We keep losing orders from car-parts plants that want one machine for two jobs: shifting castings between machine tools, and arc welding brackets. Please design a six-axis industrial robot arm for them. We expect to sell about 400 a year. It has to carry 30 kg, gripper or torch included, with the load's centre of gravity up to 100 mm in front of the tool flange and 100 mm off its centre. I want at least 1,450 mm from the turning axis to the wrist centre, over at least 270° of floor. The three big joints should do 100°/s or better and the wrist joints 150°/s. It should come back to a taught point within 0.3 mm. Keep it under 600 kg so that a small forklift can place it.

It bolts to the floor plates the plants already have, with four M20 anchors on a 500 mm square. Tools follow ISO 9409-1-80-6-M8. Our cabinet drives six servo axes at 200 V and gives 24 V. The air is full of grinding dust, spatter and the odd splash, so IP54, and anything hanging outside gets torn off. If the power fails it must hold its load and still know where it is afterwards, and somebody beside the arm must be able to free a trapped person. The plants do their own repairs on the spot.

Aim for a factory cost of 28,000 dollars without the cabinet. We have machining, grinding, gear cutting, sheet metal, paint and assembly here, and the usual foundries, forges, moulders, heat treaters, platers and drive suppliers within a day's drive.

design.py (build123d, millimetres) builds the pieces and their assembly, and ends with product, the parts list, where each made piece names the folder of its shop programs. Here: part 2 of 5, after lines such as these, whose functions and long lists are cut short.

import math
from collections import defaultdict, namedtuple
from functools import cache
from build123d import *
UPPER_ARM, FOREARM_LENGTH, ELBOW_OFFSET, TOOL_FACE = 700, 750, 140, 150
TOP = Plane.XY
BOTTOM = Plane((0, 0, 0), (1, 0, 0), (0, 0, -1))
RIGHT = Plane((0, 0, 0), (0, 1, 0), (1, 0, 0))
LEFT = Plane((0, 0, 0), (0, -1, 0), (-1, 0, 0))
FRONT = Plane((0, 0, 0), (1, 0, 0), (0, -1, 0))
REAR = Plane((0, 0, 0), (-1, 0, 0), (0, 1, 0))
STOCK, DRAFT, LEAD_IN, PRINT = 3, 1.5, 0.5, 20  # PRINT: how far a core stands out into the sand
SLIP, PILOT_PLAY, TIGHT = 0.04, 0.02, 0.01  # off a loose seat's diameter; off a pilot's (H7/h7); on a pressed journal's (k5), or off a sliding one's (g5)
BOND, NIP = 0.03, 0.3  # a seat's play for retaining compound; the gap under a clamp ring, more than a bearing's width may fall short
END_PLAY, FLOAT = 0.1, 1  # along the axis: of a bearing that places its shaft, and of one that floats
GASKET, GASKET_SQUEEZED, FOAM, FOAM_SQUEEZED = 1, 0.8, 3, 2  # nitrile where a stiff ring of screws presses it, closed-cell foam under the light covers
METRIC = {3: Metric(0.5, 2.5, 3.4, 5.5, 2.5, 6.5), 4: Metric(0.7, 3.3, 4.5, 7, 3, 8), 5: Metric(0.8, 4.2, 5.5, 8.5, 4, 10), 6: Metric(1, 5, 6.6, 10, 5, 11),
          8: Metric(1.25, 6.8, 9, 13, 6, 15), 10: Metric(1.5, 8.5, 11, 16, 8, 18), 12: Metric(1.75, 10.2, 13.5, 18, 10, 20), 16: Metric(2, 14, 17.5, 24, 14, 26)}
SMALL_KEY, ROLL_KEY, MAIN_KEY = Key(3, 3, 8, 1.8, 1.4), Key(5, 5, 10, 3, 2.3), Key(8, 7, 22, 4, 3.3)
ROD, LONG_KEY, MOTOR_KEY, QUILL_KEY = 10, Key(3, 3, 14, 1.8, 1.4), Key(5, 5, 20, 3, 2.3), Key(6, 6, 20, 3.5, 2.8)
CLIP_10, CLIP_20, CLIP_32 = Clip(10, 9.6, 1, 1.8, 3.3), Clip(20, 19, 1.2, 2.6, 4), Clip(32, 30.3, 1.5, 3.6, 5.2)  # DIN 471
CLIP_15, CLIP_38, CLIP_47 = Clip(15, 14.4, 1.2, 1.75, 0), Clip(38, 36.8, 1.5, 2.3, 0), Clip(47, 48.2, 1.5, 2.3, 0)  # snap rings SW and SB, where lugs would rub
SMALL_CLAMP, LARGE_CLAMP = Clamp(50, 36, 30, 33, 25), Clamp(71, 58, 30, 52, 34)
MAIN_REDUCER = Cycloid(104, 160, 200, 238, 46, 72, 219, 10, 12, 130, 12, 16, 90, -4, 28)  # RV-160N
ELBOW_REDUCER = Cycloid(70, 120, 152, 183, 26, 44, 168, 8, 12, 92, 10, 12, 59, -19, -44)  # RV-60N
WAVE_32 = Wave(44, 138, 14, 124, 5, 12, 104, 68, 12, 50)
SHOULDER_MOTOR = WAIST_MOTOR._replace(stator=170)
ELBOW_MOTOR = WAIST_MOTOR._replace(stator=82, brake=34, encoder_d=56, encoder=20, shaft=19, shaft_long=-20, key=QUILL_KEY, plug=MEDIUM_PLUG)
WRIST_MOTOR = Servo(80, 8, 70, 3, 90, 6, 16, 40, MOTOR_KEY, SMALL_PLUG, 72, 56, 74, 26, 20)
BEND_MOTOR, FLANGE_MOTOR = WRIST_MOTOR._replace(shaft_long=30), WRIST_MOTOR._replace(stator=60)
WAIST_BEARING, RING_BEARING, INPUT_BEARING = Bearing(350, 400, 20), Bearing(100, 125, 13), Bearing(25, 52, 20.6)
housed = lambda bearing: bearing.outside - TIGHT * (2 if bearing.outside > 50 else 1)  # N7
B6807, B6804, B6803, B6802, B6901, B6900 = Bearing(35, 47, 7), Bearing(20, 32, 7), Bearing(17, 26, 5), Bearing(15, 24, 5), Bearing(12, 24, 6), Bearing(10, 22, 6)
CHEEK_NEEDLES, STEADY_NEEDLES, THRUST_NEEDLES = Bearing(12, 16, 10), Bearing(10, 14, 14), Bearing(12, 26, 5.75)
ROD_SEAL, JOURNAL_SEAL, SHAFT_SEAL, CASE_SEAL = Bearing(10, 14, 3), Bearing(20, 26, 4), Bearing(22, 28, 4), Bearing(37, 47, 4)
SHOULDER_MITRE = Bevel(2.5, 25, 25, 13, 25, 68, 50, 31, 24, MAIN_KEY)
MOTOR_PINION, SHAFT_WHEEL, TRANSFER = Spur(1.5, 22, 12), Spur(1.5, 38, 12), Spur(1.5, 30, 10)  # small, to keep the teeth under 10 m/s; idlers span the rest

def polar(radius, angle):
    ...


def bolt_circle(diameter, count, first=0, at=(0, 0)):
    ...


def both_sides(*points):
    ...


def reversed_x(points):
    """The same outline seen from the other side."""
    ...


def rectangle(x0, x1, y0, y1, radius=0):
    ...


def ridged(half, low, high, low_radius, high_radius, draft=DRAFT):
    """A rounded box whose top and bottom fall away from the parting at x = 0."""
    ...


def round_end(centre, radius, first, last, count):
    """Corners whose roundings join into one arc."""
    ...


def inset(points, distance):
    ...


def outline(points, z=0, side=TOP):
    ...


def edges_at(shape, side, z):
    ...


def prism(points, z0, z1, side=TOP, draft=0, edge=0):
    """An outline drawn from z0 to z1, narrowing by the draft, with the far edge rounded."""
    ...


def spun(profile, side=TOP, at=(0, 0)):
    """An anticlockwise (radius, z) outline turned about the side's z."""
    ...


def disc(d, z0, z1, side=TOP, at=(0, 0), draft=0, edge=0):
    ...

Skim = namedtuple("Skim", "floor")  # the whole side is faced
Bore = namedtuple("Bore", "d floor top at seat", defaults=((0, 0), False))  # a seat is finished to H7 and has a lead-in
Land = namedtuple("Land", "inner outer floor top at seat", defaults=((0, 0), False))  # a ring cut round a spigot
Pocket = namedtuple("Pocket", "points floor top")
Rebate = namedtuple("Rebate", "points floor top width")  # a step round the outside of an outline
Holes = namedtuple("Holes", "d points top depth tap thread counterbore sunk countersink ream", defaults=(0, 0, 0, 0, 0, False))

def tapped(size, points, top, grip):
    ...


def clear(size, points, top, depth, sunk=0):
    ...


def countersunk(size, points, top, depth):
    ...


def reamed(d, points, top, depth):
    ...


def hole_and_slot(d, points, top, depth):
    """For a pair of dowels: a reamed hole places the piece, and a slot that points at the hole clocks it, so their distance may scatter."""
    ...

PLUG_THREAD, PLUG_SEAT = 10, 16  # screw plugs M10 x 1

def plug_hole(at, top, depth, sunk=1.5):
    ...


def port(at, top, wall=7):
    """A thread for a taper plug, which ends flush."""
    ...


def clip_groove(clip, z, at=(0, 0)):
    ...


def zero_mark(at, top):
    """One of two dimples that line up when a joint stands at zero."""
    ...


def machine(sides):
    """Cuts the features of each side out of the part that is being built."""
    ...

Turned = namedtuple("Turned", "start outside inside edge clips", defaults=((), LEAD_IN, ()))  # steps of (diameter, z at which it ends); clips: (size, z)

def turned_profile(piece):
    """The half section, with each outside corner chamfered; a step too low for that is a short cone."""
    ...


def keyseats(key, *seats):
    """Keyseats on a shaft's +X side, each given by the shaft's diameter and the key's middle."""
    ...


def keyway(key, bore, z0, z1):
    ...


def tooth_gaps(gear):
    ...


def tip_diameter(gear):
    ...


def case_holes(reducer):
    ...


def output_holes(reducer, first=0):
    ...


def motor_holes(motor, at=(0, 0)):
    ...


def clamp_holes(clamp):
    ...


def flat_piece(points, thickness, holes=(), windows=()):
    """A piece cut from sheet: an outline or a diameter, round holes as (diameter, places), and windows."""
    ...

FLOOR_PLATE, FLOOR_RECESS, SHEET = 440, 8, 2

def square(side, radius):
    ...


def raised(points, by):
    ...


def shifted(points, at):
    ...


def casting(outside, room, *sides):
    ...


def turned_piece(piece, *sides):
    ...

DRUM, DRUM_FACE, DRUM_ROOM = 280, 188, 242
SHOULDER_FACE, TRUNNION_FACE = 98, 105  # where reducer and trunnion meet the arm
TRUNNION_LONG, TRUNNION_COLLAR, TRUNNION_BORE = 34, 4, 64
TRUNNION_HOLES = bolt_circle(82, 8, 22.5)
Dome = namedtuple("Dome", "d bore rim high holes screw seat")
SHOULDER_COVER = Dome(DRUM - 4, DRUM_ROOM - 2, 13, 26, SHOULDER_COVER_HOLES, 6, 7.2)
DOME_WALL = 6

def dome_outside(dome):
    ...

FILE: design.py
def dome_room(dome):
    """The hollow, with a boss for the grease plug."""
    r, bore, under = dome.d / 2, dome.bore / 2, dome.high - DOME_WALL
    return spun([(0, -PRINT), (bore - 1, -PRINT), (bore, -STOCK), (bore - 1, dome.rim - 4, 4), (0.73 * r, under - 2, 30), (0.14 * r, under - 0.5, 4), (0.1 * r, under - 3, 4), (0, under - 3)])


def dome_sides(dome):
    return [(BOTTOM, [Skim(0)]), (TOP, [clear(dome.screw, dome.holes, dome.high, dome.high, dome.high - dome.seat), plug_hole((0, 0), dome.high, 10)])]


def dome_seal(dome):
    return dict(points=dome.d - 1, thickness=GASKET, holes=[(dome.bore + 2, [(0, 0)]), (METRIC[dome.screw].clear - 0.4, dome.holes)])


def make_shoulder_cover():
    return casting(dome_outside(SHOULDER_COVER), dome_room(SHOULDER_COVER), dome_sides(SHOULDER_COVER))


def make_shoulder_gasket():
    return flat_piece(**dome_seal(SHOULDER_COVER))


TRUNNION = Turned(0, [(RING_BEARING.bore - PILOT_PLAY, 15), (RING_BEARING.bore + 2 * TIGHT, TRUNNION_LONG - TRUNNION_COLLAR), (RING_BEARING.bore + 8, TRUNNION_LONG)], [(TRUNNION_BORE, TRUNNION_LONG)])
TRUNNION_SIDES = [(TOP, [clear(6, TRUNNION_HOLES, TRUNNION_LONG, TRUNNION_LONG, 6.5)])]


def make_trunnion():
    return turned_piece(TRUNNION, TRUNNION_SIDES)


# ================================================================ upper arm
ARM_HALF, ARM_WALL, ARM_EDGE, ARM_DRAFT = 106, 10, 10, 1
ARM_FRONT, ARM_BACK, KEEL, PRONG_FRONT = -88, 78, 215, -64
STEP, CROTCH, CROTCH_RADIUS = 222, 318, 32
TAIL_SEAM, TAIL_SPIGOT, TAIL_MOTOR_FACE = -92, -110, -86
FORK_LEFT, FORK_RIGHT, LEFT_RIM, RIGHT_PRONG, RIGHT_RIM = 108, 114, 138, 174, 166
KNUCKLE, LEFT_RIM_WIDE = 111, 16
MITRE_APEX, MITRE_ROOM = -6, 84  # the shoulder motor's axis lies this far to the left
INPUT_RACE = MITRE_APEX + SHOULDER_MITRE.back
ELBOW_FACE, ELBOW_TRUNNION_FACE = 108, 100  # where reducer and trunnion meet the elbow housing
ELBOW_SEAT = ELBOW_FACE + ELBOW_REDUCER.flange_from
ELBOW_RACE = ELBOW_TRUNNION_FACE + TRUNNION_LONG - TRUNNION_COLLAR - FLOAT
ELBOW_AT = (0, UPPER_ARM)
front_line = lambda z: ARM_FRONT + (PRONG_FRONT - ARM_FRONT) * (z - 40) / 555
TRUNK = [(ARM_FRONT, TAIL_SPIGOT - 20, 0), (KEEL, TAIL_SPIGOT - 20, 0), (KEEL, -58, 40), (ARM_BACK, 190, 100), (ARM_BACK, CROTCH - 30, 0), (front_line(CROTCH - 30), CROTCH - 30, 0), (ARM_FRONT, 40, 400)]
PRONG = [(front_line(STEP), STEP, 16), (ARM_BACK, STEP, 16), (ARM_BACK, UPPER_ARM - 2 * (KNUCKLE - ARM_BACK * math.cos(math.pi / 6)), 60), *round_end(ELBOW_AT, KNUCKLE, -30, 210, 3),
         (PRONG_FRONT, UPPER_ARM - 2 * (KNUCKLE + PRONG_FRONT * math.cos(math.pi / 6)), 60)]
LEFT_PRONG = inset(reversed_x(PRONG), LEFT_RIM * math.tan(math.radians(ARM_DRAFT)))
CHANNEL = inset(LEFT_PRONG, LEFT_RIM_WIDE)
LEFT_COVER_HOLES = [(-67, 260), (-67, 420), (-67, 580), *bolt_circle(200, 4, 45, ELBOW_AT)[:2], (56, 560), (62, 420), (69, 260)]
PRONG_COVER = Dome(2 * KNUCKLE - 6, ELBOW_REDUCER.flange + 2, 11, 23, bolt_circle(201, 6, 30), 5, 5.2)
TAIL_MOUTH = rectangle(-ARM_HALF + 0.5, ARM_HALF - 0.5, ARM_FRONT + 1, KEEL - 1, ARM_EDGE + 8)
TAIL_LIP = rectangle(-ARM_HALF + 7, ARM_HALF - 7, ARM_FRONT + 8, KEEL - 8, 12)
flipped = lambda points: [(x, -y, *rest) for x, y, *rest in points[::-1]]  # an outline of TOP as BOTTOM sees it
TAIL_SCREWS = both_sides((76, TAIL_SPIGOT + 7))
CARRIER_FLANGE, CARRIER_SEAT = 110, 90
CARRIER_HOLES = bolt_circle(97, 3, 90)
BUFFER_AT, ARM_PLUG_AT, ARM_PORT_AT = (79, 4), (70, 128), (79, 64)  # a rest for the transport bracket, and two plugged ways for a tool's lines
VENT_AT = (MITRE_APEX, -34)  # grease goes in at the shoulder's cover, through reducer and mitre gears, and out here
TRUNNION_FEED = rectangle(-20, 20, TAIL_MOTOR_FACE, -45)  # a pad inside the left wall, by which the tail's flange feeds the trunnion's boss as it freezes
CLAMP_UP, CLAMP_PAD = 335, 124  # the harness clamp in the left prong
BUFFER_SEAT, ARM_PLUG_SEAT, ARM_PORT_FACE = -ARM_FRONT - 3, 80.5, 85.5


def across(points, left, right, left_edge=0, right_edge=0, draft=ARM_DRAFT):
    """A side view drawn both ways from the parting at x = 0."""
    return [prism(points, 0, right, RIGHT, draft, right_edge), prism(points, 0, -left, RIGHT, draft, left_edge)]


def fork_gap(grow=0):
    return prism(rectangle(-FORK_LEFT - grow, FORK_RIGHT + grow, CROTCH - grow, 1000, CROTCH_RADIUS + grow), -200, 200, FRONT)


@cache
def upper_arm_envelope():
    with BuildPart() as arm:
        add(across(TRUNK, ARM_HALF, ARM_HALF, ARM_EDGE, ARM_EDGE))
        add(across(PRONG, LEFT_RIM + STOCK, RIGHT_PRONG, 0, 8))
        add(disc(118, ARM_HALF - 4, TRUNNION_FACE + 4 + STOCK, LEFT, draft=5))
        split(bisect_by=Plane.XY.offset(TAIL_SPIGOT - STOCK))
    return arm.part


@cache
def upper_arm_room():
    """The hollow trunk and right prong, the mitre gears' room, and the left prong's cable channel."""
    inner = ARM_HALF - ARM_WALL
    with BuildPart() as room:
        add(prism([(ARM_FRONT + 11, TAIL_MOTOR_FACE + 18, 8), (KEEL - 14, TAIL_MOTOR_FACE + 18, 3), (ARM_BACK - 11, 187, 100), (ARM_BACK - 11, CROTCH - ARM_WALL, 10),
                   (front_line(CROTCH) + 11, CROTCH - ARM_WALL, 10), (ARM_FRONT + 11, 40, 400)], -inner, inner, RIGHT))
        add([disc(168, 66, ARM_HALF, RIGHT), disc(112, MITRE_APEX - 4, ARM_HALF, RIGHT), disc(106, TAIL_MOTOR_FACE, -6, at=(MITRE_APEX, 0), edge=10), disc(112, 88, ARM_HALF, LEFT),
             prism(TRUNNION_FEED, 88, ARM_HALF, LEFT), disc(24, 40, -ARM_FRONT, FRONT, VENT_AT)], mode=Mode.SUBTRACT)
        add(prism(rectangle(-82, 82, 84, 176, 15), TAIL_SPIGOT - 10, -50))
        add(prism(rectangle(MITRE_APEX - 65, MITRE_APEX + 65, -65, 65, 12), TAIL_SPIGOT - 10, TAIL_MOTOR_FACE - STOCK))
        add(disc(MITRE_ROOM + 2, TAIL_SPIGOT, -18, at=(MITRE_APEX, 0), edge=5))
        add([disc(MITRE_ROOM - 2 * STOCK, MITRE_APEX + 8, ARM_HALF + 25, RIGHT, draft=0.5), disc(TRUNNION_BORE + 2, 80, ARM_HALF + 30, LEFT, draft=1)])
        add(prism(rectangle(-52, 62, STEP + 12, 575, 14), FORK_RIGHT + ARM_WALL, RIGHT_PRONG - ARM_WALL, RIGHT))
        add([prism(rectangle(-48, 48, STEP + 24, CROTCH - 16, 14), inner - 5, RIGHT_PRONG - 30, RIGHT), prism(rectangle(-48, 48, STEP + 20, CROTCH - 14, 14), inner - 5, LEFT_RIM, LEFT)])
        add([disc(ELBOW_REDUCER.case - 2 * STOCK, FORK_RIGHT - 1, RIGHT_PRONG, RIGHT, ELBOW_AT), disc(ELBOW_REDUCER.flange - 1, ELBOW_SEAT + STOCK, RIGHT_PRONG + 25, RIGHT, ELBOW_AT, 1)])
        add(prism(CHANNEL, FORK_LEFT + ARM_WALL, LEFT_RIM + 25, LEFT, 1) - disc(146, FORK_LEFT, ELBOW_RACE + STOCK, LEFT, ELBOW_AT))
        add(prism(rectangle(-30, 30, CLAMP_UP - 18, CLAMP_UP + 18, 8), FORK_LEFT + 5, CLAMP_PAD, LEFT, 5), mode=Mode.SUBTRACT)
        add(disc(RING_BEARING.outside - 12, FORK_LEFT - 1, LEFT_RIM, LEFT, ELBOW_AT))
    return room.part


@cache
def upper_arm_outside():
    with BuildPart() as arm:
        add(upper_arm_envelope())
        add(fork_gap(), mode=Mode.SUBTRACT)
    return arm.part


# The arm is too long for the boring mill, so its seats are circled on the long-bed machine, and its trunnion bearing has a sliding seat
UPPER_ARM_SIDES = [
    (LEFT, [Skim(LEFT_RIM), Bore(122, TRUNNION_FACE + 4, TRUNNION_FACE + 8), Bore(RING_BEARING.bore, TRUNNION_FACE, TRUNNION_FACE + 4, seat=True), Bore(148, ELBOW_RACE, LEFT_RIM, ELBOW_AT),
            Bore(RING_BEARING.outside, ELBOW_RACE - RING_BEARING.width, ELBOW_RACE, ELBOW_AT, True), Bore(RING_BEARING.outside - 8, FORK_LEFT - 1, ELBOW_RACE - RING_BEARING.width, ELBOW_AT),
            tapped(6, TRUNNION_HOLES, TRUNNION_FACE, 17), tapped(5, LEFT_COVER_HOLES, LEFT_RIM, 10)]),
    (RIGHT, [Bore(2 * KNUCKLE + 2, RIGHT_RIM, RIGHT_PRONG + 1, ELBOW_AT), Bore(ELBOW_REDUCER.flange + 4, ELBOW_SEAT, RIGHT_RIM, ELBOW_AT), Bore(ELBOW_REDUCER.case, FORK_RIGHT - 1, ELBOW_SEAT, ELBOW_AT, True),
             Bore(MAIN_REDUCER.carrier, SHOULDER_FACE, ARM_HALF, seat=True), Bore(CARRIER_FLANGE + 0.5, CARRIER_SEAT, SHOULDER_FACE), Bore(MITRE_ROOM, INPUT_RACE - 1, CARRIER_SEAT, seat=True),
             Bore(MITRE_ROOM - 1, MITRE_APEX + 18, INPUT_RACE - 1), tapped(12, output_holes(MAIN_REDUCER), SHOULDER_FACE, 20), tapped(4, CARRIER_HOLES, CARRIER_SEAT, 9),
             tapped(8, shifted(case_holes(ELBOW_REDUCER), ELBOW_AT), ELBOW_SEAT, 20), tapped(5, shifted(PRONG_COVER.holes, ELBOW_AT), RIGHT_RIM, 10)]),
    (BOTTOM, [Skim(-TAIL_SPIGOT), Rebate(flipped(TAIL_LIP), -TAIL_SEAM, -TAIL_SPIGOT, 14), Pocket(rectangle(MITRE_APEX - 68, MITRE_APEX + 68, -68, 68, 12), -TAIL_MOTOR_FACE, -TAIL_SPIGOT + 1),
              Bore(SHOULDER_MOTOR.pilot, -TAIL_MOTOR_FACE - 6, -TAIL_MOTOR_FACE, (MITRE_APEX, 0), True), tapped(8, motor_holes(SHOULDER_MOTOR, (MITRE_APEX, 0)), -TAIL_MOTOR_FACE, 19)]),
    (FRONT, [Bore(33, BUFFER_SEAT, BUFFER_SEAT + STOCK, BUFFER_AT), Bore(PLUG_SEAT, ARM_PLUG_SEAT, ARM_PLUG_SEAT + 4, ARM_PLUG_AT)])]
UPPER_ARM_JIG = [(FRONT, [tapped(6, TAIL_SCREWS, -ARM_FRONT - 8, 9), tapped(8, [BUFFER_AT], BUFFER_SEAT, 10), plug_hole(ARM_PLUG_AT, ARM_PLUG_SEAT, 12, 0),
                          port(ARM_PORT_AT, ARM_PORT_FACE, ARM_WALL + 1), port(VENT_AT, -ARM_FRONT)._replace(depth=-ARM_FRONT - MITRE_ROOM / 2 + 2)]),
                 (REAR, [tapped(6, TAIL_SCREWS, KEEL - 8, 9)]), (LEFT, [tapped(6, raised(clamp_holes(SMALL_CLAMP), CLAMP_UP), CLAMP_PAD, 10), zero_mark((0, DRUM / 2 + 6), ARM_HALF)]),
                 (TOP, [zero_mark((FORK_RIGHT + 8, 0), UPPER_ARM + KNUCKLE - 2)])]


def make_upper_arm():
    return casting(upper_arm_outside(), upper_arm_room(), UPPER_ARM_SIDES, UPPER_ARM_JIG)


TAIL_WALL, TAIL_RIM = 6, TAIL_SEAM - FOAM_SQUEEZED
TAIL_END = [(-100, -320), (-52, -362), (230, -298)]  # the end's two slopes, seen from the side


def tail_body(wall):
    """A drafted box with a sloping end."""
    box = prism(inset(TAIL_MOUTH, wall), TAIL_RIM + STOCK, -380, draft=1.2)
    (y0, z0), (y1, z1), (y2, z2) = TAIL_END
    box = box & prism(inset([(y0, z0), (y1, z1, 26), (y2, z2), (y2, 0), (y0, 0)], wall), -150, 150, RIGHT)
    end = [f for f in box.faces() if f.normal_at().Z < -0.5]
    rim = [e for f in end for e in f.edges() if sum(e.is_same(o) for g in end for o in g.edges()) == 1]
    return box.solid().fillet(10 - wall, rim)


def tail_cover_room():
    return tail_body(TAIL_WALL + 3) + prism(inset(TAIL_MOUTH, TAIL_WALL + 3), TAIL_RIM + STOCK, TAIL_RIM + PRINT, draft=2)


TAIL_COVER_SIDES = [(TOP, [Skim(TAIL_RIM), Pocket(inset(TAIL_LIP, -0.2), TAIL_SPIGOT - 2, TAIL_RIM + 1)])]
TAIL_COVER_JIG = [(FRONT, [countersunk(6, TAIL_SCREWS, -ARM_FRONT - 1.7, 7)]), (REAR, [countersunk(6, TAIL_SCREWS, KEEL - 1.7, 7)])]
TAIL_SEAL = dict(points=inset(TAIL_LIP, -6), thickness=FOAM, windows=[inset(TAIL_LIP, -0.2)])


def make_tail_cover():
    return casting(tail_body(0), tail_cover_room(), TAIL_COVER_SIDES, TAIL_COVER_JIG)


def make_tail_gasket():
    return flat_piece(**TAIL_SEAL)


def make_prong_cover():
    return casting(dome_outside(PRONG_COVER), dome_room(PRONG_COVER), dome_sides(PRONG_COVER))


def make_prong_gasket():
    return flat_piece(**dome_seal(PRONG_COVER))


CHANNEL_COVER_HIGH, CHANNEL_COVER_SEAT = 29, 19.2


def channel_cover_outside():
    return prism(LEFT_PRONG, -STOCK, CHANNEL_COVER_HIGH, draft=2, edge=6)


def channel_cover_room():
    return prism(CHANNEL, -STOCK, CHANNEL_COVER_HIGH - 5, draft=3, edge=4) + prism(CHANNEL, -STOCK, -PRINT, draft=2)


CHANNEL_COVER_SIDES = [(BOTTOM, [Skim(0)]), (TOP, [clear(5, LEFT_COVER_HOLES, CHANNEL_COVER_HIGH, CHANNEL_COVER_HIGH, CHANNEL_COVER_HIGH - CHANNEL_COVER_SEAT)])]
CHANNEL_SEAL = dict(points=inset(LEFT_PRONG, 0.5), thickness=FOAM, holes=[(METRIC[5].clear, LEFT_COVER_HOLES)], windows=[CHANNEL])


def make_channel_cover():
    return casting(channel_cover_outside(), channel_cover_room(), CHANNEL_COVER_SIDES)


def make_channel_gasket():
    return flat_piece(**CHANNEL_SEAL)


# The shoulder's input shaft and its bearing carrier lie along the shoulder axis
END_BOLT, END_BOLT_GRIP = 8, 18  # each reducer's input gear is bolted to its shaft's end
CARRIER = Turned(INPUT_RACE, [(MITRE_ROOM - PILOT_PLAY, CARRIER_SEAT), (CARRIER_FLANGE, SHOULDER_FACE - 0.5)], [(INPUT_BEARING.outside + BOND, INPUT_RACE + INPUT_BEARING.width), (46, SHOULDER_FACE - 0.5)])
CARRIER_SIDES = [(TOP, [countersunk(4, CARRIER_HOLES, SHOULDER_FACE - 0.5, 7.5)])]
INPUT_SHAFT = Turned(MITRE_APEX + SHOULDER_MITRE.front, [(24 - TIGHT, INPUT_RACE), (INPUT_BEARING.bore + TIGHT, INPUT_RACE + INPUT_BEARING.width), (30, SHOULDER_FACE + MAIN_REDUCER.input_from - 2),
                     (24 - TIGHT, SHOULDER_FACE + MAIN_REDUCER.shaft_end)])
INPUT_KEYS = [(24, 42), (24, SHOULDER_FACE + 12)]
INPUT_SHAFT_JIG = [(TOP, [tapped(END_BOLT, [(0, 0)], SHOULDER_FACE + MAIN_REDUCER.shaft_end, END_BOLT_GRIP)])]
# Between the motor shaft's shoulder and its mitre gear: it takes the teeth's thrust, and is ground to set the mesh
SHAFT_SHOULDER = -TAIL_MOTOR_FACE - SHOULDER_MOTOR.pilot_high
MITRE_SPACER = Turned(SHOULDER_MITRE.back, [(36, SHAFT_SHOULDER - 1), (SHOULDER_MOTOR.shaft + 4, SHAFT_SHOULDER)], [(SHOULDER_MOTOR.shaft, SHAFT_SHOULDER)], 0.2)


def make_mitre_spacer():
    with BuildPart() as spacer:
        add(turned_piece(MITRE_SPACER))
        add(keyway(MAIN_KEY, SHOULDER_MOTOR.shaft, MITRE_SPACER.start - 1, SHAFT_SHOULDER + 1), mode=Mode.SUBTRACT)  # it passes over the motor's key
    return spacer.part


def make_bearing_carrier():
    return turned_piece(CARRIER, CARRIER_SIDES)


def make_shoulder_shaft():
    return turned_piece(INPUT_SHAFT, keyseats(MAIN_KEY, *INPUT_KEYS), INPUT_SHAFT_JIG)


# ================================================================ elbow
ELBOW_WALL, ELBOW_BARREL, ELBOW_BACK, NOSE, NOSE_FACE = 8, 200, 110, 182, 290
# Sections of the housing from nose to back: y, half width, bottom, top, bottom and top corner radii.
ELBOW_ROWS = [(-276, 94, 45, 235, 90, 90), (-200, 101, 24, 256, 74, 64), (-100, 102, -22, 260, 48, 54), (0, 102, -52, 252, 32, 56), (ELBOW_BACK + STOCK, 102, -32, 238, 28, 60)]
ROLL_AT, ROLL_SEAT = (0, ELBOW_OFFSET), 230  # the roll reducer's flange lies this far before the elbow
HUB_SEAT, HUB_PILOT, HUB_RIM, ELBOW_MOTOR_FACE = 99, 160, 111, 84
HUB_HOLES = bolt_circle(180, 20, 9)
# The elbow motor comes out through a window under the barrel, which looks 30 degrees forward, and straight down when the arm is folded
BELLY_TILT, BELLY_SEAT, BELLY_WIDE = 30, 104, 172
BELLY = Plane(Rot(-BELLY_TILT, 0, 0) * BOTTOM.location)
BELLY_WINDOW, BELLY_HATCH = rectangle(-86, 86, -69, 69, 6), rectangle(-98, 98, -82, 82, 8)
BELLY_HOLES = [*both_sides((60, 76), (60, -76), (92, 42), (92, -42)), (0, 76), (0, -76)]
HUB_TURN, MOTOR_TURN = 36, 90 - BELLY_TILT  # the hub's grease way lies behind the window, and the motor's sockets opposite it
ELBOW_OUTLET = Plane(Rot(HUB_TURN, 0, 0) * BOTTOM.location)
NOSE_HOLES = bolt_circle(162, 8, 22.5)
centres = lambda gear, mate: gear.module * (gear.teeth + mate.teeth) / 2
IDLER_OUT = centres(SHAFT_WHEEL, TRANSFER)
(ROLL_IDLER_AT, FLANGE_IDLER_AT), (ROLL_MOTOR_AT, FLANGE_MOTOR_AT) = (
    shifted([polar(out, -90 + side * 27) for side in (1, -1)], ROLL_AT) for out in (IDLER_OUT, IDLER_OUT + centres(TRANSFER, MOTOR_PINION)))  # seen from the rear
REAR_OPENING = [(-91, 16, 43), (91, 16, 43), (69, 167, 51), (15, 220, 19), (-15, 220, 19), (-69, 167, 51)]  # 3 or more clear of the gear case
GEAR_CASE = [(-52, 29, 22), (52, 29, 22), (76, 66, 40), (76, 100, 60), (64, 160, 40), (14, 196, 20), (-14, 196, 20), (-64, 160, 40), (-76, 100, 60), (-76, 66, 40)]
GEAR_CASE_FRONT, GEAR_CASE_FLOOR, PLATE_THICK = 67, 76, 15
GEAR_CASE_HOLES, GEAR_CASE_DOWELS = [*both_sides((64, 100), (45, 156)), (0, 42), (0, 186)], both_sides((57, 136))
PLATE_HOLES, PLATE_DOWELS = both_sides((68, 186), (85, 122), (24, -10)), both_sides((83, 146))
BULKHEAD, STEADY_RACE = 15, ROLL_SEAT - 3 - B6807.width  # the wall behind the roll reducer, and the floor of its bearing seat
# Grease ways: two from the left side to the roll reducer, and the elbow reducer's outlet under the barrel, which a set screw closes in the hub's narrow flange
ROLL_WAYS, ROLL_PORT_FACE, ELBOW_OUTLET_AT = [(-12, ELBOW_OFFSET + side * 32) for side in (1, -1)], 100, (93, 0)
ROLL_PORTS = [(ROLL_SEAT - BULKHEAD / 2, up) for _, up in ROLL_WAYS]
CROWN_PORT_AT, CROWN_FACE = (20, -158), 259.5  # a plugged way for a tool's line
HARNESS_HOLE, HARNESS_AT = 28, (60, 0)
ELBOW_MOUTH = [(-102, -30, 28), (102, -30, 28), (102, 236, 60), (-102, 236, 60)]
PLATE = [(-95, -23, 22), (95, -23, 22), (95, 229, 54), (-95, 229, 54)]
PLATE_FACE = ELBOW_BACK + PLATE_THICK
REAR_COVER_SCREWS = [(ELBOW_BACK + 9.5, 40), (ELBOW_BACK + 9.5, 158)]
# A sunk hatch in each side leads to the elbow motor's plugs and the harness
SIDE_HATCH, SIDE_HATCH_SEAT = rectangle(-60, 120, 114, 196, 12), 98
SIDE_HATCH_HOLES, SIDE_WINDOW = [(x, y) for y in (121, 189) for x in (-50, 30, 110)], [(x, y, 10) for x, y, _ in inset(SIDE_HATCH, 14)]
SIDE_HATCHES = [LEFT, Plane(Pos(0, -SIDE_HATCH[0][0] - SIDE_HATCH[1][0]) * RIGHT.location)]
HATCH_FEED = rectangle(-SIDE_HATCH[0][0], ELBOW_BACK, 135, 175)  # a pad inside each wall, by which the rear flange feeds the hatch's frame as it freezes
HATCH_CLAMP_AT = (50, 155)  # the harness's clamp on the left hatch


def elbow_shell(wall=0):
    return Solid.make_loft([outline(inset(ridged(*row), wall), y, REAR) for y, *row in ELBOW_ROWS])


@cache
def elbow_outside():
    with BuildPart() as housing:
        add(elbow_shell())
        add([disc(ELBOW_BARREL + 4, 0, 101, side, draft=1.2, edge=edge) for side, edge in ((RIGHT, 0), (LEFT, 10))])
        boss = rectangle(-BELLY_WIDE / 2, BELLY_WIDE / 2, -BELLY_SEAT - STOCK - 2, 0, 3)
        add([half.rotate(Axis.X, -BELLY_TILT) for half in across(boss, 100.5, HUB_SEAT - 0.5, draft=1.2)])
        add(disc(118, 90, ELBOW_TRUNNION_FACE + 4 + STOCK, LEFT, draft=5))
        add(disc(NOSE, 262, NOSE_FACE + STOCK, FRONT, ROLL_AT))
    return housing.part


@cache
def elbow_room():
    with BuildPart() as room:
        add(elbow_shell(ELBOW_WALL))
        add(prism(rectangle(-200, 200, -200, 400), BULKHEAD - ROLL_SEAT, ELBOW_BACK - 14, REAR), mode=Mode.INTERSECT)
        add(disc(ELBOW_BARREL - 16, -91, 86, RIGHT))
        add([disc(ELBOW_BARREL + 2, 86, 110, RIGHT), disc(112, 86, 110, LEFT), *(prism(inset(SIDE_HATCH, -4), SIDE_HATCH_SEAT - 13, 110, side) for side in SIDE_HATCHES)], mode=Mode.SUBTRACT)
        add([prism(HATCH_FEED, side * (SIDE_HATCH_SEAT - 13), side * 110, RIGHT) for side in (1, -1)], mode=Mode.SUBTRACT)
        add([*(prism(SIDE_WINDOW, 80, 130, side, 1) for side in SIDE_HATCHES), prism(BELLY_WINDOW, 0, BELLY_SEAT + STOCK + PRINT, BELLY)])
        add([disc(HUB_PILOT - 4, 80, 130, RIGHT, draft=1), disc(TRUNNION_BORE + 2, 80, 130, LEFT, draft=1)])
        add([disc(B6807.outside - 4 - 2 * STOCK, ROLL_SEAT - 20, NOSE_FACE, FRONT, ROLL_AT), disc(WAVE_32.flange - 2 * STOCK, ROLL_SEAT + STOCK, NOSE_FACE + 30, FRONT, ROLL_AT)])
        add([prism(REAR_OPENING, ELBOW_BACK - 20, ELBOW_BACK + 10, REAR), prism(rectangle(HARNESS_AT[0] - 16, HARNESS_AT[0] + 16, HARNESS_AT[1] - 16, 50, 15), ELBOW_BACK - 20, ELBOW_BACK + 10, REAR)])
    return room.part

ELBOW_SIDES = [
    (LEFT, [Bore(122, ELBOW_TRUNNION_FACE + 4, ELBOW_TRUNNION_FACE + 8), Bore(RING_BEARING.bore, ELBOW_TRUNNION_FACE, ELBOW_TRUNNION_FACE + 4, seat=True), tapped(6, TRUNNION_HOLES, ELBOW_TRUNNION_FACE, 14),
            Pocket(inset(SIDE_HATCH, -1), SIDE_HATCH_SEAT, 104), tapped(5, SIDE_HATCH_HOLES, SIDE_HATCH_SEAT, 8)]),
    (RIGHT, [Bore(ELBOW_BARREL + 6, HUB_SEAT, 104), Bore(HUB_PILOT, 85, HUB_SEAT, seat=True), tapped(6, HUB_HOLES, HUB_SEAT, 13), zero_mark((0, 107), 102),
             Pocket(reversed_x(inset(SIDE_HATCH, -1)), SIDE_HATCH_SEAT, 104), tapped(5, reversed_x(SIDE_HATCH_HOLES), SIDE_HATCH_SEAT, 8)]),
    (REAR, [Skim(ELBOW_BACK), tapped(6, PLATE_HOLES, ELBOW_BACK, 14), *hole_and_slot(6, PLATE_DOWELS, ELBOW_BACK, 9)]),
    (FRONT, [Skim(NOSE_FACE), Bore(WAVE_32.flange, ROLL_SEAT, NOSE_FACE, ROLL_AT, True), tapped(6, shifted(NOSE_HOLES, ROLL_AT), NOSE_FACE, 12),
             Bore(B6807.outside + BOND, STEADY_RACE, ROLL_SEAT, ROLL_AT, True), Bore(B6807.outside - 4, ROLL_SEAT - BULKHEAD - 1, STEADY_RACE, ROLL_AT)])]
BELLY_CUTS = [Pocket(rectangle(-112, 112, -98, 98, 12), BELLY_SEAT, BELLY_SEAT + STOCK + 3), tapped(5, BELLY_HOLES, BELLY_SEAT, 8)]
ELBOW_JIG = [(FRONT, [tapped(5, shifted(case_holes(WAVE_32), ROLL_AT), ROLL_SEAT, 15), Holes(6, ROLL_WAYS, ROLL_SEAT, BULKHEAD / 2)]),
             (LEFT, [port(at, ROLL_PORT_FACE)._replace(depth=ROLL_PORT_FACE + x + 5) for at, (x, _) in zip(ROLL_PORTS, ROLL_WAYS)]),
             (ELBOW_OUTLET, [tapped(6, [ELBOW_OUTLET_AT], ELBOW_BARREL / 2, 6)._replace(depth=(ELBOW_BARREL - HUB_PILOT) / 2 + 1)]), (TOP, [port(CROWN_PORT_AT, CROWN_FACE)])]


def make_elbow_housing():
    return casting(elbow_outside(), elbow_room(), ELBOW_SIDES, [(BELLY, BELLY_CUTS)], ELBOW_JIG)


SIDE_HATCH_PLATE = dict(points=SIDE_HATCH, thickness=SHEET, holes=[(METRIC[5].clear, SIDE_HATCH_HOLES)])
SIDE_HATCH_SEAL = dict(SIDE_HATCH_PLATE, thickness=FOAM, windows=[SIDE_WINDOW])
CLAMP_HATCH_PLATE = dict(SIDE_HATCH_PLATE, holes=[*SIDE_HATCH_PLATE["holes"], (METRIC[6].clear, shifted(clamp_holes(LARGE_CLAMP), HATCH_CLAMP_AT))])
BELLY_PLATE = dict(points=BELLY_HATCH, thickness=SHEET, holes=[(METRIC[5].clear, BELLY_HOLES)])
BELLY_SEAL = dict(BELLY_PLATE, thickness=FOAM, windows=[BELLY_WINDOW])


def make_side_hatch():
    return flat_piece(**SIDE_HATCH_PLATE)


def make_side_hatch_gasket():
    return flat_piece(**SIDE_HATCH_SEAL)


def make_clamp_hatch():
    return flat_piece(**CLAMP_HATCH_PLATE)


def make_motor_hatch():
    return flat_piece(**BELLY_PLATE)


def make_motor_hatch_gasket():
    return flat_piece(**BELLY_SEAL)


# The hub carries the elbow motor on one face and the reducer on the other
ELBOW_HUB = Turned(ELBOW_MOTOR_FACE, [(HUB_PILOT - PILOT_PLAY, HUB_SEAT), (ELBOW_BARREL, HUB_RIM)], [(ELBOW_MOTOR.pilot, ELBOW_MOTOR_FACE + 6), (50, ELBOW_FACE), (ELBOW_REDUCER.carrier, HUB_RIM)])
ELBOW_HUB_SIDES = [(TOP, [clear(6, HUB_HOLES, HUB_RIM, 12, 6.5), tapped(10, output_holes(ELBOW_REDUCER), ELBOW_FACE, 18)._replace(depth=22)]),
                   (BOTTOM, [tapped(8, bolt_circle(ELBOW_MOTOR.circle, 4, HUB_TURN - MOTOR_TURN + 45), -ELBOW_MOTOR_FACE, 16)])]
ELBOW_HUB_JIG = [(FRONT, [Holes(6, [(0, ELBOW_OUTLET_AT[0] + 1)], HUB_PILOT / 2, HUB_PILOT / 2 - 24)])]


def make_elbow_hub():
    return turned_piece(ELBOW_HUB, ELBOW_HUB_SIDES, ELBOW_HUB_JIG)


# ---------------------------------------------------------------- the wrist's drives behind the elbow
# The gear case, like the wrist's transfer case, is filled with semi-fluid gear grease (NLGI 00), and has one plug to fill and one to drain.
# Wherever a shaft leaves either of them, a lip seal runs on a hardened and ground track.
ROLL_PLANE, FLANGE_PLANE, SPACER_LONG = 78, 96, 50  # where the two spur trains begin
PINION_LONG = FLANGE_PLANE + MOTOR_PINION.width - ROLL_PLANE
ROLL_SHAFT_RACE, FLANGE_RACE, PILOT_DEEP = 64, ELBOW_BACK + 4, 4  # the bearings that place the two hollow shafts
GEAR_PORTS, GEAR_ROOM = both_sides((50, 114)), 8
CASE_SEAL_SEAT, PIN_SUNK = ROLL_SHAFT_RACE - 2, 6
CASE_SEAL_MOUTH = CASE_SEAL_SEAT - CASE_SEAL.width - 1
# A fixed tube, bonded into the gear case's nose, keeps the harness's loop off the roll shaft as far as the bulkhead
GUARD_TUBE, GUARD_BORE, GUARD_SEAT, GUARD_SUNK, GUARD_GAP = 55, 50, 54, 12, 4
GEAR_CASE_NOSE = CASE_SEAL_MOUTH - GUARD_SUNK
SHAFT_GUARD = Turned(BULKHEAD - ROLL_SEAT + GUARD_GAP, [(GUARD_TUBE, GEAR_CASE_NOSE - 2), (GUARD_SEAT - SLIP, CASE_SEAL_MOUTH)], [(GUARD_BORE, CASE_SEAL_MOUTH)])
REAR_IDLERS = [ROLL_IDLER_AT, FLANGE_IDLER_AT]
GEAR_ROOMS = [(tip_diameter(gear) + GEAR_ROOM, at) for gear, places in ((SHAFT_WHEEL, [ROLL_AT]), (TRANSFER, REAR_IDLERS), (MOTOR_PINION, [ROLL_MOTOR_AT, FLANGE_MOTOR_AT])) for at in places]


def gear_case_outside():
    """With a nose for the roll shaft's bearing, seal and guard, and a boss over each idler pin's blind hole."""
    with BuildPart() as case:
        add(prism(GEAR_CASE, ELBOW_BACK + STOCK, GEAR_CASE_FRONT, draft=1.2, edge=3))
        add(disc(64, GEAR_CASE_FRONT + 1, GEAR_CASE_NOSE, at=ROLL_AT, draft=DRAFT, edge=2))
        add([disc(22, GEAR_CASE_FRONT + 1, GEAR_CASE_FRONT - 4, at=at, draft=10, edge=2) for at in REAR_IDLERS])
    return case.part


def gear_case_room():
    with BuildPart() as room:
        add(prism(inset(GEAR_CASE, 8), ELBOW_BACK + STOCK, ELBOW_BACK + PRINT, draft=2))
        add([disc(d - 2 * STOCK, ELBOW_BACK + STOCK + 1, GEAR_CASE_FLOOR + STOCK, at=at, draft=2, edge=4) for d, at in GEAR_ROOMS])
    return room.part


ROLL_CLIP = (CLIP_47, ROLL_SHAFT_RACE + B6807.width + END_PLAY / 2)
GEAR_CASE_SIDES = [(TOP, [Skim(ELBOW_BACK), *(Bore(d, GEAR_CASE_FLOOR, ELBOW_BACK + 1, at) for d, at in GEAR_ROOMS), *(Bore(18, FLANGE_PLANE, ELBOW_BACK + 1, at) for at in GEAR_PORTS),
                          Bore(B6807.outside, ROLL_SHAFT_RACE, GEAR_CASE_FLOOR, ROLL_AT, True), clip_groove(*ROLL_CLIP, ROLL_AT),
                          reamed(B6900.bore, REAR_IDLERS, GEAR_CASE_FLOOR, PIN_SUNK + 1.5), *hole_and_slot(5, GEAR_CASE_DOWELS, ELBOW_BACK, 10)]),
                   (BOTTOM, [Bore(GUARD_SEAT, -CASE_SEAL_MOUTH, -GEAR_CASE_NOSE, *flipped([ROLL_AT]), True),
                             Bore(CASE_SEAL.outside, -CASE_SEAL_SEAT, -CASE_SEAL_MOUTH, *flipped([ROLL_AT]), True), Bore(B6807.outside - 4, -ROLL_SHAFT_RACE - 1, -CASE_SEAL_SEAT, *flipped([ROLL_AT]))])]
GEAR_CASE_JIG = [(BOTTOM, [clear(5, flipped(GEAR_CASE_HOLES), -GEAR_CASE_FRONT, ELBOW_BACK - GEAR_CASE_FRONT, 5.5)])]


def make_gear_case():
    return casting(gear_case_outside(), gear_case_room(), GEAR_CASE_SIDES, GEAR_CASE_JIG)


def make_shaft_guard():
    return turned_piece(SHAFT_GUARD)


MOTOR_PLATE = dict(points=PLATE, thickness=PLATE_THICK, holes=[(HARNESS_HOLE, [HARNESS_AT]), (tip_diameter(MOTOR_PINION) + GEAR_ROOM, [ROLL_MOTOR_AT, FLANGE_MOTOR_AT]), (B6804.outside - 3, [ROLL_AT])])
MOTOR_PLATE_SIDES = [(TOP, [*(Bore(WRIST_MOTOR.pilot, PLATE_THICK - PILOT_DEEP, PLATE_THICK, at, True) for at in (ROLL_AT, ROLL_MOTOR_AT, FLANGE_MOTOR_AT)),
                            Bore(B6804.outside, FLANGE_RACE - ELBOW_BACK, PLATE_THICK - PILOT_DEEP, ROLL_AT, True)])]
MOTOR_PLATE_JIG = [(TOP, [tapped(6, [p for at in (ROLL_AT, ROLL_MOTOR_AT, FLANGE_MOTOR_AT) for p in motor_holes(WRIST_MOTOR, at)], PLATE_THICK, PLATE_THICK),
                          tapped(5, GEAR_CASE_HOLES, PLATE_THICK, PLATE_THICK), clear(6, PLATE_HOLES, PLATE_THICK, PLATE_THICK),
                          reamed(6, PLATE_DOWELS, PLATE_THICK, PLATE_THICK + 2), reamed(5, GEAR_CASE_DOWELS, PLATE_THICK, PLATE_THICK + 2),
                          *(port(at, PLATE_THICK, PLATE_THICK) for at in GEAR_PORTS)]), (BOTTOM, [reamed(B6900.bore, flipped(REAR_IDLERS), 0, 7)]),
                   *((side, [tapped(5, [(sign * up, z - ELBOW_BACK) for z, up in REAR_COVER_SCREWS], 95, 9)]) for side, sign in ((RIGHT, 1), (LEFT, -1)))]


def make_motor_plate():
    with BuildPart() as plate:
        add(flat_piece(**MOTOR_PLATE))
        machine(MOTOR_PLATE_SIDES + MOTOR_PLATE_JIG)
    return plate.part


SPACER, SPIGOT = square(WRIST_MOTOR.square - 2, 0), PILOT_DEEP - END_PLAY  # the spigot shuts the flange shaft's bearing in
SPACER_SEAL = 1 - PILOT_DEEP  # where the flange shaft's rear seal begins
SEAL_FLOOR = SPACER_SEAL + JOURNAL_SEAL.width
SPACER_SIDES = [(TOP, [Skim(SPACER_LONG), Bore(WRIST_MOTOR.pilot, SPACER_LONG - PILOT_DEEP, SPACER_LONG, seat=True), Bore(B6804.outside - 3, SEAL_FLOOR + 2, SPACER_LONG - PILOT_DEEP),
                       clear(6, motor_holes(WRIST_MOTOR), SPACER_LONG, SPACER_LONG + SPIGOT)]),
                (BOTTOM, [Skim(SPIGOT), Land(WRIST_MOTOR.pilot - PILOT_PLAY, 116, 0, SPIGOT, seat=True), Bore(B6804.outside - 3, -SPACER_SEAL, SPIGOT),
                          Bore(JOURNAL_SEAL.outside, -SEAL_FLOOR, -SPACER_SEAL, seat=True), Bore(JOURNAL_SEAL.outside - 2.5, -SEAL_FLOOR - 3, -SEAL_FLOOR)])]
COUPLING_STEP, COUPLING_LONG, COUPLING_SCREW = LONG_KEY.length + 2, 42, (0, 32)  # it is pressed on the bend shaft, and a set screw holds it on the motor's
COUPLING_FROM = PLATE_FACE + SPACER_LONG - BEND_MOTOR.shaft_long - COUPLING_STEP
SPACER_PORT, SPACER_FACE = (0, COUPLING_FROM + COUPLING_SCREW[1] - PLATE_FACE), SPACER[1][0]  # the key reaches the set screw here; it is plugged after
SPACER_JIG = [(RIGHT, [port(SPACER_PORT, SPACER_FACE)._replace(depth=27)])]


def make_motor_spacer():
    with BuildPart() as spacer:
        add(prism(SPACER, -SPIGOT, SPACER_LONG))
        machine(SPACER_SIDES + SPACER_JIG)
    return spacer.part


def spur_gear(gear, blank, key=None, jig=()):
    with BuildPart() as wheel:
        add(spun(turned_profile(blank)))
        add(tooth_gaps(gear), mode=Mode.SUBTRACT)
        if key:
            add(keyway(key, blank.inside[0][0], blank.start - 1, blank.outside[-1][1] + 1), mode=Mode.SUBTRACT)
        machine(jig)
    return wheel.part


GEAR_EDGE = 0.3
# All but the idlers are keyed. Those that go on their shafts at the bench are pressed on; the gears at the long shafts' front ends are bonded, and the pinions have set screws.
# The flanks stay as hobbed and hardened, not ground


def gear_blank(gear, bore, *hubs):
    """Each hub is a diameter, and how far it stands out from the teeth."""
    return Turned(0, [(tip_diameter(gear), gear.width), *((d, gear.width + out) for d, out in hubs)], [(bore, gear.width + hubs[-1][1])], GEAR_EDGE)


PINION_BLANK = gear_blank(MOTOR_PINION, WRIST_MOTOR.shaft, (26, PINION_LONG - MOTOR_PINION.width))
PINION_SET_SCREW = (0, 16.5)
PINION_JIG = [(FRONT, [tapped(4, [PINION_SET_SCREW], PINION_BLANK.outside[1][0] / 2, 6)])]
ROLL_HUB, FLANGE_HUB = ROLL_PLANE - ROLL_SHAFT_RACE - B6807.width, FLANGE_RACE - FLANGE_PLANE - SHAFT_WHEEL.width  # each ends on a bearing's inner ring
ROLL_WHEEL_BLANK = gear_blank(SHAFT_WHEEL, B6807.bore, (42, ROLL_HUB - 1), (39, ROLL_HUB))
FLANGE_WHEEL_BLANK = gear_blank(SHAFT_WHEEL, B6804.bore, (26, FLANGE_HUB - 1), (23.5, FLANGE_HUB))
IDLER_LIP = 2
REAR_IDLER_FROM = ROLL_PLANE + (SHAFT_WHEEL.width - TRANSFER.width) / 2
REAR_IDLER_PIN = Turned(GEAR_CASE_FLOOR - PIN_SUNK, [(B6900.bore - BOND, REAR_IDLER_FROM + IDLER_LIP + B6900.width), (13, ELBOW_BACK), (B6900.bore - BOND, ELBOW_BACK + PIN_SUNK)])


def make_rear_idler_pin():
    return turned_piece(REAR_IDLER_PIN)


def make_motor_pinion():
    return spur_gear(MOTOR_PINION, PINION_BLANK, WRIST_MOTOR.key, PINION_JIG)


def make_roll_wheel():
    return spur_gear(SHAFT_WHEEL, ROLL_WHEEL_BLANK, ROLL_KEY)


def make_flange_wheel():
    return spur_gear(SHAFT_WHEEL, FLANGE_WHEEL_BLANK, SMALL_KEY)


REAR_RIM, REAR_END, REAR_WALL = ELBOW_BACK + FOAM_SQUEEZED, 305, 6
REAR_COVER_END = [(-96, -25, 28), (96, -25, 28), (96, 181, 44), (-96, 181, 44)]


def rear_body(wall):
    body = Solid.make_loft([outline(inset(ELBOW_MOUTH, wall), REAR_RIM - STOCK), outline(inset(REAR_COVER_END, wall), REAR_END - wall)], True)
    return body.fillet(20 - wall, edges_at(body, TOP, REAR_END - wall))


def rear_cover_room():
    return rear_body(REAR_WALL + 2) + prism(inset(ELBOW_MOUTH, REAR_WALL + 2), REAR_RIM - STOCK, REAR_RIM - PRINT, draft=2)


REAR_COVER_SIDES = [(BOTTOM, [Skim(-REAR_RIM), Pocket(flipped(inset(PLATE, -0.5)), -PLATE_FACE - 1, -REAR_RIM + 1)])]
REAR_COVER_JIG = [(side, [countersunk(5, [(sign * z, y) for y, z in REAR_COVER_SCREWS], 101.6, 7)]) for side, sign in ((RIGHT, 1), (LEFT, -1))]
REAR_SEAL = dict(points=inset(PLATE, -6.5), thickness=FOAM, windows=[inset(PLATE, -0.5)])


def make_rear_cover():
    return casting(rear_body(0), rear_cover_room(), REAR_COVER_SIDES, REAR_COVER_JIG)


def make_rear_gasket():
    return flat_piece(**REAR_SEAL)


# ================================================================ forearm
ROLL_FACE = ROLL_SEAT + WAVE_32.length
COLLAR_FACE, ROLL_RACE, SEAL_WIDE = 320, 294, 12
ROOT, ROOT_FROM, ROOT_JOINT, ROOT_TO, ROOT_PILOT = 150, 324, 346, 382, 104  # distances before the elbow
ROOT_HOLES = bolt_circle(132, 8, 22.5)
ROLL_COLLAR = Turned(NOSE_FACE - 6, [(WAVE_32.flange - PILOT_PLAY, NOSE_FACE), (NOSE - 2, COLLAR_FACE)], [(RING_BEARING.outside - 8, ROLL_RACE), (housed(RING_BEARING), COLLAR_FACE)])
ROLL_COLLAR_SIDES = [(TOP, [clear(6, NOSE_HOLES, COLLAR_FACE, COLLAR_FACE - NOSE_FACE, 6.5), zero_mark((0, ROOT / 2 + 7), COLLAR_FACE)])]
ROLL_WEB = 15
MIDDLE_RACE = ROLL_FACE + ROLL_WEB - B6804.width  # the flange shaft's front bearing lies in the web, next to its seal
ROLL_TUBE = Turned(ROLL_FACE - 3, [(WAVE_32.bore - PILOT_PLAY, ROLL_FACE), (RING_BEARING.bore - TIGHT, ROOT_FROM), (ROOT, ROOT_JOINT), (ROOT_PILOT - PILOT_PLAY, ROOT_JOINT + 4)],
                   [(JOURNAL_SEAL.outside, ROLL_FACE - 3 + JOURNAL_SEAL.width), (23, MIDDLE_RACE - 1), (B6804.outside - 3, MIDDLE_RACE), (housed(B6804), ROLL_FACE + ROLL_WEB), (84, ROOT_JOINT + 4)])
ROLL_TUBE_SIDES = [(TOP, [tapped(8, ROOT_HOLES, ROOT_JOINT, 14)]), (BOTTOM, [clear(6, output_holes(WAVE_32), -ROLL_FACE, ROLL_WEB)]), (REAR, [zero_mark((0, ROOT_FROM + 5), ROOT / 2)])]


def make_roll_collar():
    return turned_piece(ROLL_COLLAR, ROLL_COLLAR_SIDES)


def make_roll_tube():
    return turned_piece(ROLL_TUBE, ROLL_TUBE_SIDES)


# From here on y runs back from the wrist centre.
back = lambda before_elbow: FOREARM_LENGTH - before_elbow
CASE_FRONT, CASE_FLOOR, CASE_JOINT, CASE_HALF = 84, 92, 120, 39  # the transfer case at the forearm's end
IDLER_UP = TRANSFER.module * TRANSFER.teeth
CHEEK_UP = 2 * IDLER_UP
BEND_PLANE = CASE_FLOOR + 1
SWIVEL_PLANE = CASE_JOINT - 1 - TRANSFER.width
FOREARM_SEAL = CASE_JOINT + B6804.width + 2
CASE_SCREWS, CHEEK_SCREWS, CASE_DOWELS = both_sides((26.5, -18), (32, 22)), both_sides((31, 78)), both_sides((32.5, 50))
CHEEK_SCREW_SEAT = CASE_JOINT + 12
CHEEK_SCREW_ROOM = rectangle(CHEEK_SCREW_SEAT, CHEEK_SCREW_SEAT + 60, 67, 140, 4)


def stadium(half, top, top_radius=None):
    r = top_radius or half - 1.5
    return [(0, -half, 0), (half, 1 - half, half - 1.5), (half, top - 1, r), (0, top, 0), (-half, top - 1, r), (-half, 1 - half, half - 1.5)]


CASE_OUTLINE = stadium(CASE_HALF, CHEEK_UP + 34)
FOREARM_ROWS = [(CASE_JOINT - STOCK, 39, CHEEK_UP + 34), (CASE_JOINT + 12, 39, CHEEK_UP + 30), (149, 39.5, 92), (170, 41, 68), (193, 42.5, 56), (220, 45, 52), (255, 48, 51), (292, 51, 52), (330, 54, 55), (back(ROOT_TO) + 4, 56.5, 57.5)]  # y, radius, top


@cache
def forearm_outside():
    """A cone from the bolted flange, swelling on one side toward the wrist."""
    with BuildPart() as arm:
        add(Solid.make_loft([outline(stadium(half, top), y, REAR) for y, half, top in FOREARM_ROWS]))
        add([prism(CHEEK_SCREW_ROOM, side * (CASE_HALF + 3), side * 22, RIGHT, 2, 2) for side in (1, -1)], mode=Mode.SUBTRACT)
        add(spun([(0, back(ROOT_TO) - 3), (50, back(ROOT_TO) - 3), (ROOT / 2, back(ROOT_TO) - 1), (ROOT / 2, back(ROOT_JOINT) + STOCK), (0, back(ROOT_JOINT) + STOCK)], REAR))
    return arm.part


@cache
def forearm_room():
    with BuildPart() as room:
        add(spun([(0, CASE_JOINT - 25), (11, CASE_JOINT - 25), (11, 135), (26, 140, 5), (32, 172), (36, 215), (46, back(ROOT_TO) - 15), (ROOT_PILOT / 2 - STOCK, back(ROOT_TO) + 15), (ROOT_PILOT / 2 - STOCK, back(ROOT_JOINT) + 35),
                  (0, back(ROOT_JOINT) + 35)], REAR))
    return room.part


FOREARM_SIDES = [(REAR, [Skim(back(ROOT_JOINT)), Bore(ROOT_PILOT, back(ROOT_JOINT) - 6, back(ROOT_JOINT), seat=True)]),
                 (FRONT, [Skim(-CASE_JOINT), Bore(B6804.outside + BOND, -CASE_JOINT - B6804.width, -CASE_JOINT, seat=True),
                          Bore(SHAFT_SEAL.outside, -FOREARM_SEAL - SHAFT_SEAL.width, -CASE_JOINT - B6804.width, seat=True), Bore(SHAFT_SEAL.outside - 2, -137, -FOREARM_SEAL - SHAFT_SEAL.width),
                          Bore(housed(B6803), -CASE_JOINT - B6803.width, -CASE_JOINT, (0, CHEEK_UP), True), Bore(23, -CASE_JOINT - B6803.width - 1, -CASE_JOINT - B6803.width, (0, CHEEK_UP)),
                          Bore(10, -CASE_JOINT - 7, -CASE_JOINT, (0, IDLER_UP), True), tapped(6, CASE_SCREWS, -CASE_JOINT, 15), reamed(5, CASE_DOWELS, -CASE_JOINT, 9)])]
ROOT_LAND = Land(118, ROOT + 4, -back(ROOT_TO), STOCK - back(ROOT_TO))  # turned, for the screws' heads
FOREARM_JIG = [(REAR, [clear(8, ROOT_HOLES, back(ROOT_JOINT), ROOT_TO - ROOT_JOINT), countersunk(6, CHEEK_SCREWS, CHEEK_SCREW_SEAT, 12)])]


def make_forearm():
    return casting(forearm_outside(), forearm_room(), FOREARM_SIDES, [(FRONT, [ROOT_LAND])], FOREARM_JIG)


# Three nested shafts, each drawn along y of the elbow. Each is placed by one bearing alone (the inner one by its motor), and slides in the others as the arm warms.
# The middle one is two tubes, which a keyed sleeve joins in the roll tube; it is bonded to the front one and slides on the rear one.
# A sealed needle bearing, pressed to a shoulder in the rear tube's ground end, steadies the inner shaft there.
# They first whirl at 9500 rpm (6000 if the motor's shaft gave no hold), and their top speed is 3200
to_elbow = lambda y: y - FOREARM_LENGTH
WAVE_INPUT, GEAR_FLOAT = 20, 0.5  # a wave generator's width; between the bend shaft's gear and the bearing that it slides in
before = lambda clip, z, gap=END_PLAY / 2: (clip, z - gap - clip.thick)
ROLL_SHAFT_END = ROLL_PLANE + SHAFT_WHEEL.width + SHAFT_SEAL.width
ROLL_SHAFT = Turned(-ROLL_SEAT - WAVE_INPUT - 4.5, [(CLIP_32.d - TIGHT, -ROLL_SEAT), (B6807.bore - TIGHT, FLOAT - STEADY_RACE), (39, CASE_SEAL_MOUTH - 3), (CASE_SEAL.bore, ROLL_SHAFT_RACE),
                                                    (B6807.bore + 2 * TIGHT, ROLL_SHAFT_END)],
                    [(26, ROLL_SHAFT_END - SHAFT_SEAL.width), (SHAFT_SEAL.outside, ROLL_SHAFT_END)], GEAR_EDGE, [before(CLIP_32, -ROLL_SEAT - WAVE_INPUT)])
GENERATOR_KEY, ROLL_WHEEL_KEY = (CLIP_32.d, -ROLL_SEAT - WAVE_INPUT / 2), (B6807.bore, ROLL_PLANE + 4)
SHAFT_TUBE, SHAFT_BORE, SLEEVE_D, SLEEVE_LONG, SLEEVE_FROM = 23, 13, 30, 52, -342
STEADY_AT, FLANGE_SHAFT_END = SLEEVE_FROM + 21, PLATE_FACE + SEAL_FLOOR + 1.5
FLANGE_SHAFT = Turned(STEADY_AT, [(B6804.bore - TIGHT, 9 - ROLL_FACE), (SHAFT_SEAL.bore, FLANGE_PLANE), (B6804.bore + TIGHT, FLANGE_SHAFT_END)],
                      [(STEADY_NEEDLES.outside, STEADY_AT + STEADY_NEEDLES.width), (SHAFT_BORE, FLANGE_SHAFT_END)])
SLEEVE_KEY, FLANGE_WHEEL_KEY = (20, STEADY_AT + STEADY_NEEDLES.width + 9), (20, FLANGE_PLANE + 7)
FRONT_END = to_elbow(SWIVEL_PLANE - 3.5)
FRONT_SHAFT = Turned(FRONT_END, [(20 - BOND, to_elbow(CASE_JOINT)), (B6804.bore - TIGHT, to_elbow(CASE_JOINT + B6804.width)), (SHAFT_SEAL.bore, to_elbow(FOREARM_SEAL + 9)), (SHAFT_TUBE, SLEEVE_FROM),
                                 (20 - BOND, STEADY_AT - FLOAT)], [(ROD_SEAL.outside, FRONT_END + ROD_SEAL.width), (SHAFT_BORE, STEADY_AT - FLOAT)], clips=[before(CLIP_20, to_elbow(SWIVEL_PLANE))])
FRONT_GEAR_KEY, FRONT_SLEEVE_KEY = (20, to_elbow(SWIVEL_PLANE + 6)), (20, SLEEVE_FROM + 10)
GEAR_HUB = TRANSFER.width + 1 + B6803.width  # the gears on 10 mm shafts have a long hub, whose end is their journal
ROD_GEAR = to_elbow(BEND_PLANE + TRANSFER.width + GEAR_FLOAT)
BEND_SHAFT = Turned(ROD_GEAR - GEAR_HUB, [(ROD - BOND, ROD_GEAR + 0.5), (ROD - TIGHT, COUPLING_FROM), (ROD + TIGHT, COUPLING_FROM + COUPLING_STEP)], clips=[(CLIP_10, ROD_GEAR)])
BEND_SHAFT_KEYS = [(ROD, ROD_GEAR - GEAR_HUB / 2), (ROD, COUPLING_FROM + COUPLING_STEP / 2)]


def make_roll_shaft():
    return turned_piece(ROLL_SHAFT, keyseats(LONG_KEY, GENERATOR_KEY), keyseats(ROLL_KEY, ROLL_WHEEL_KEY))
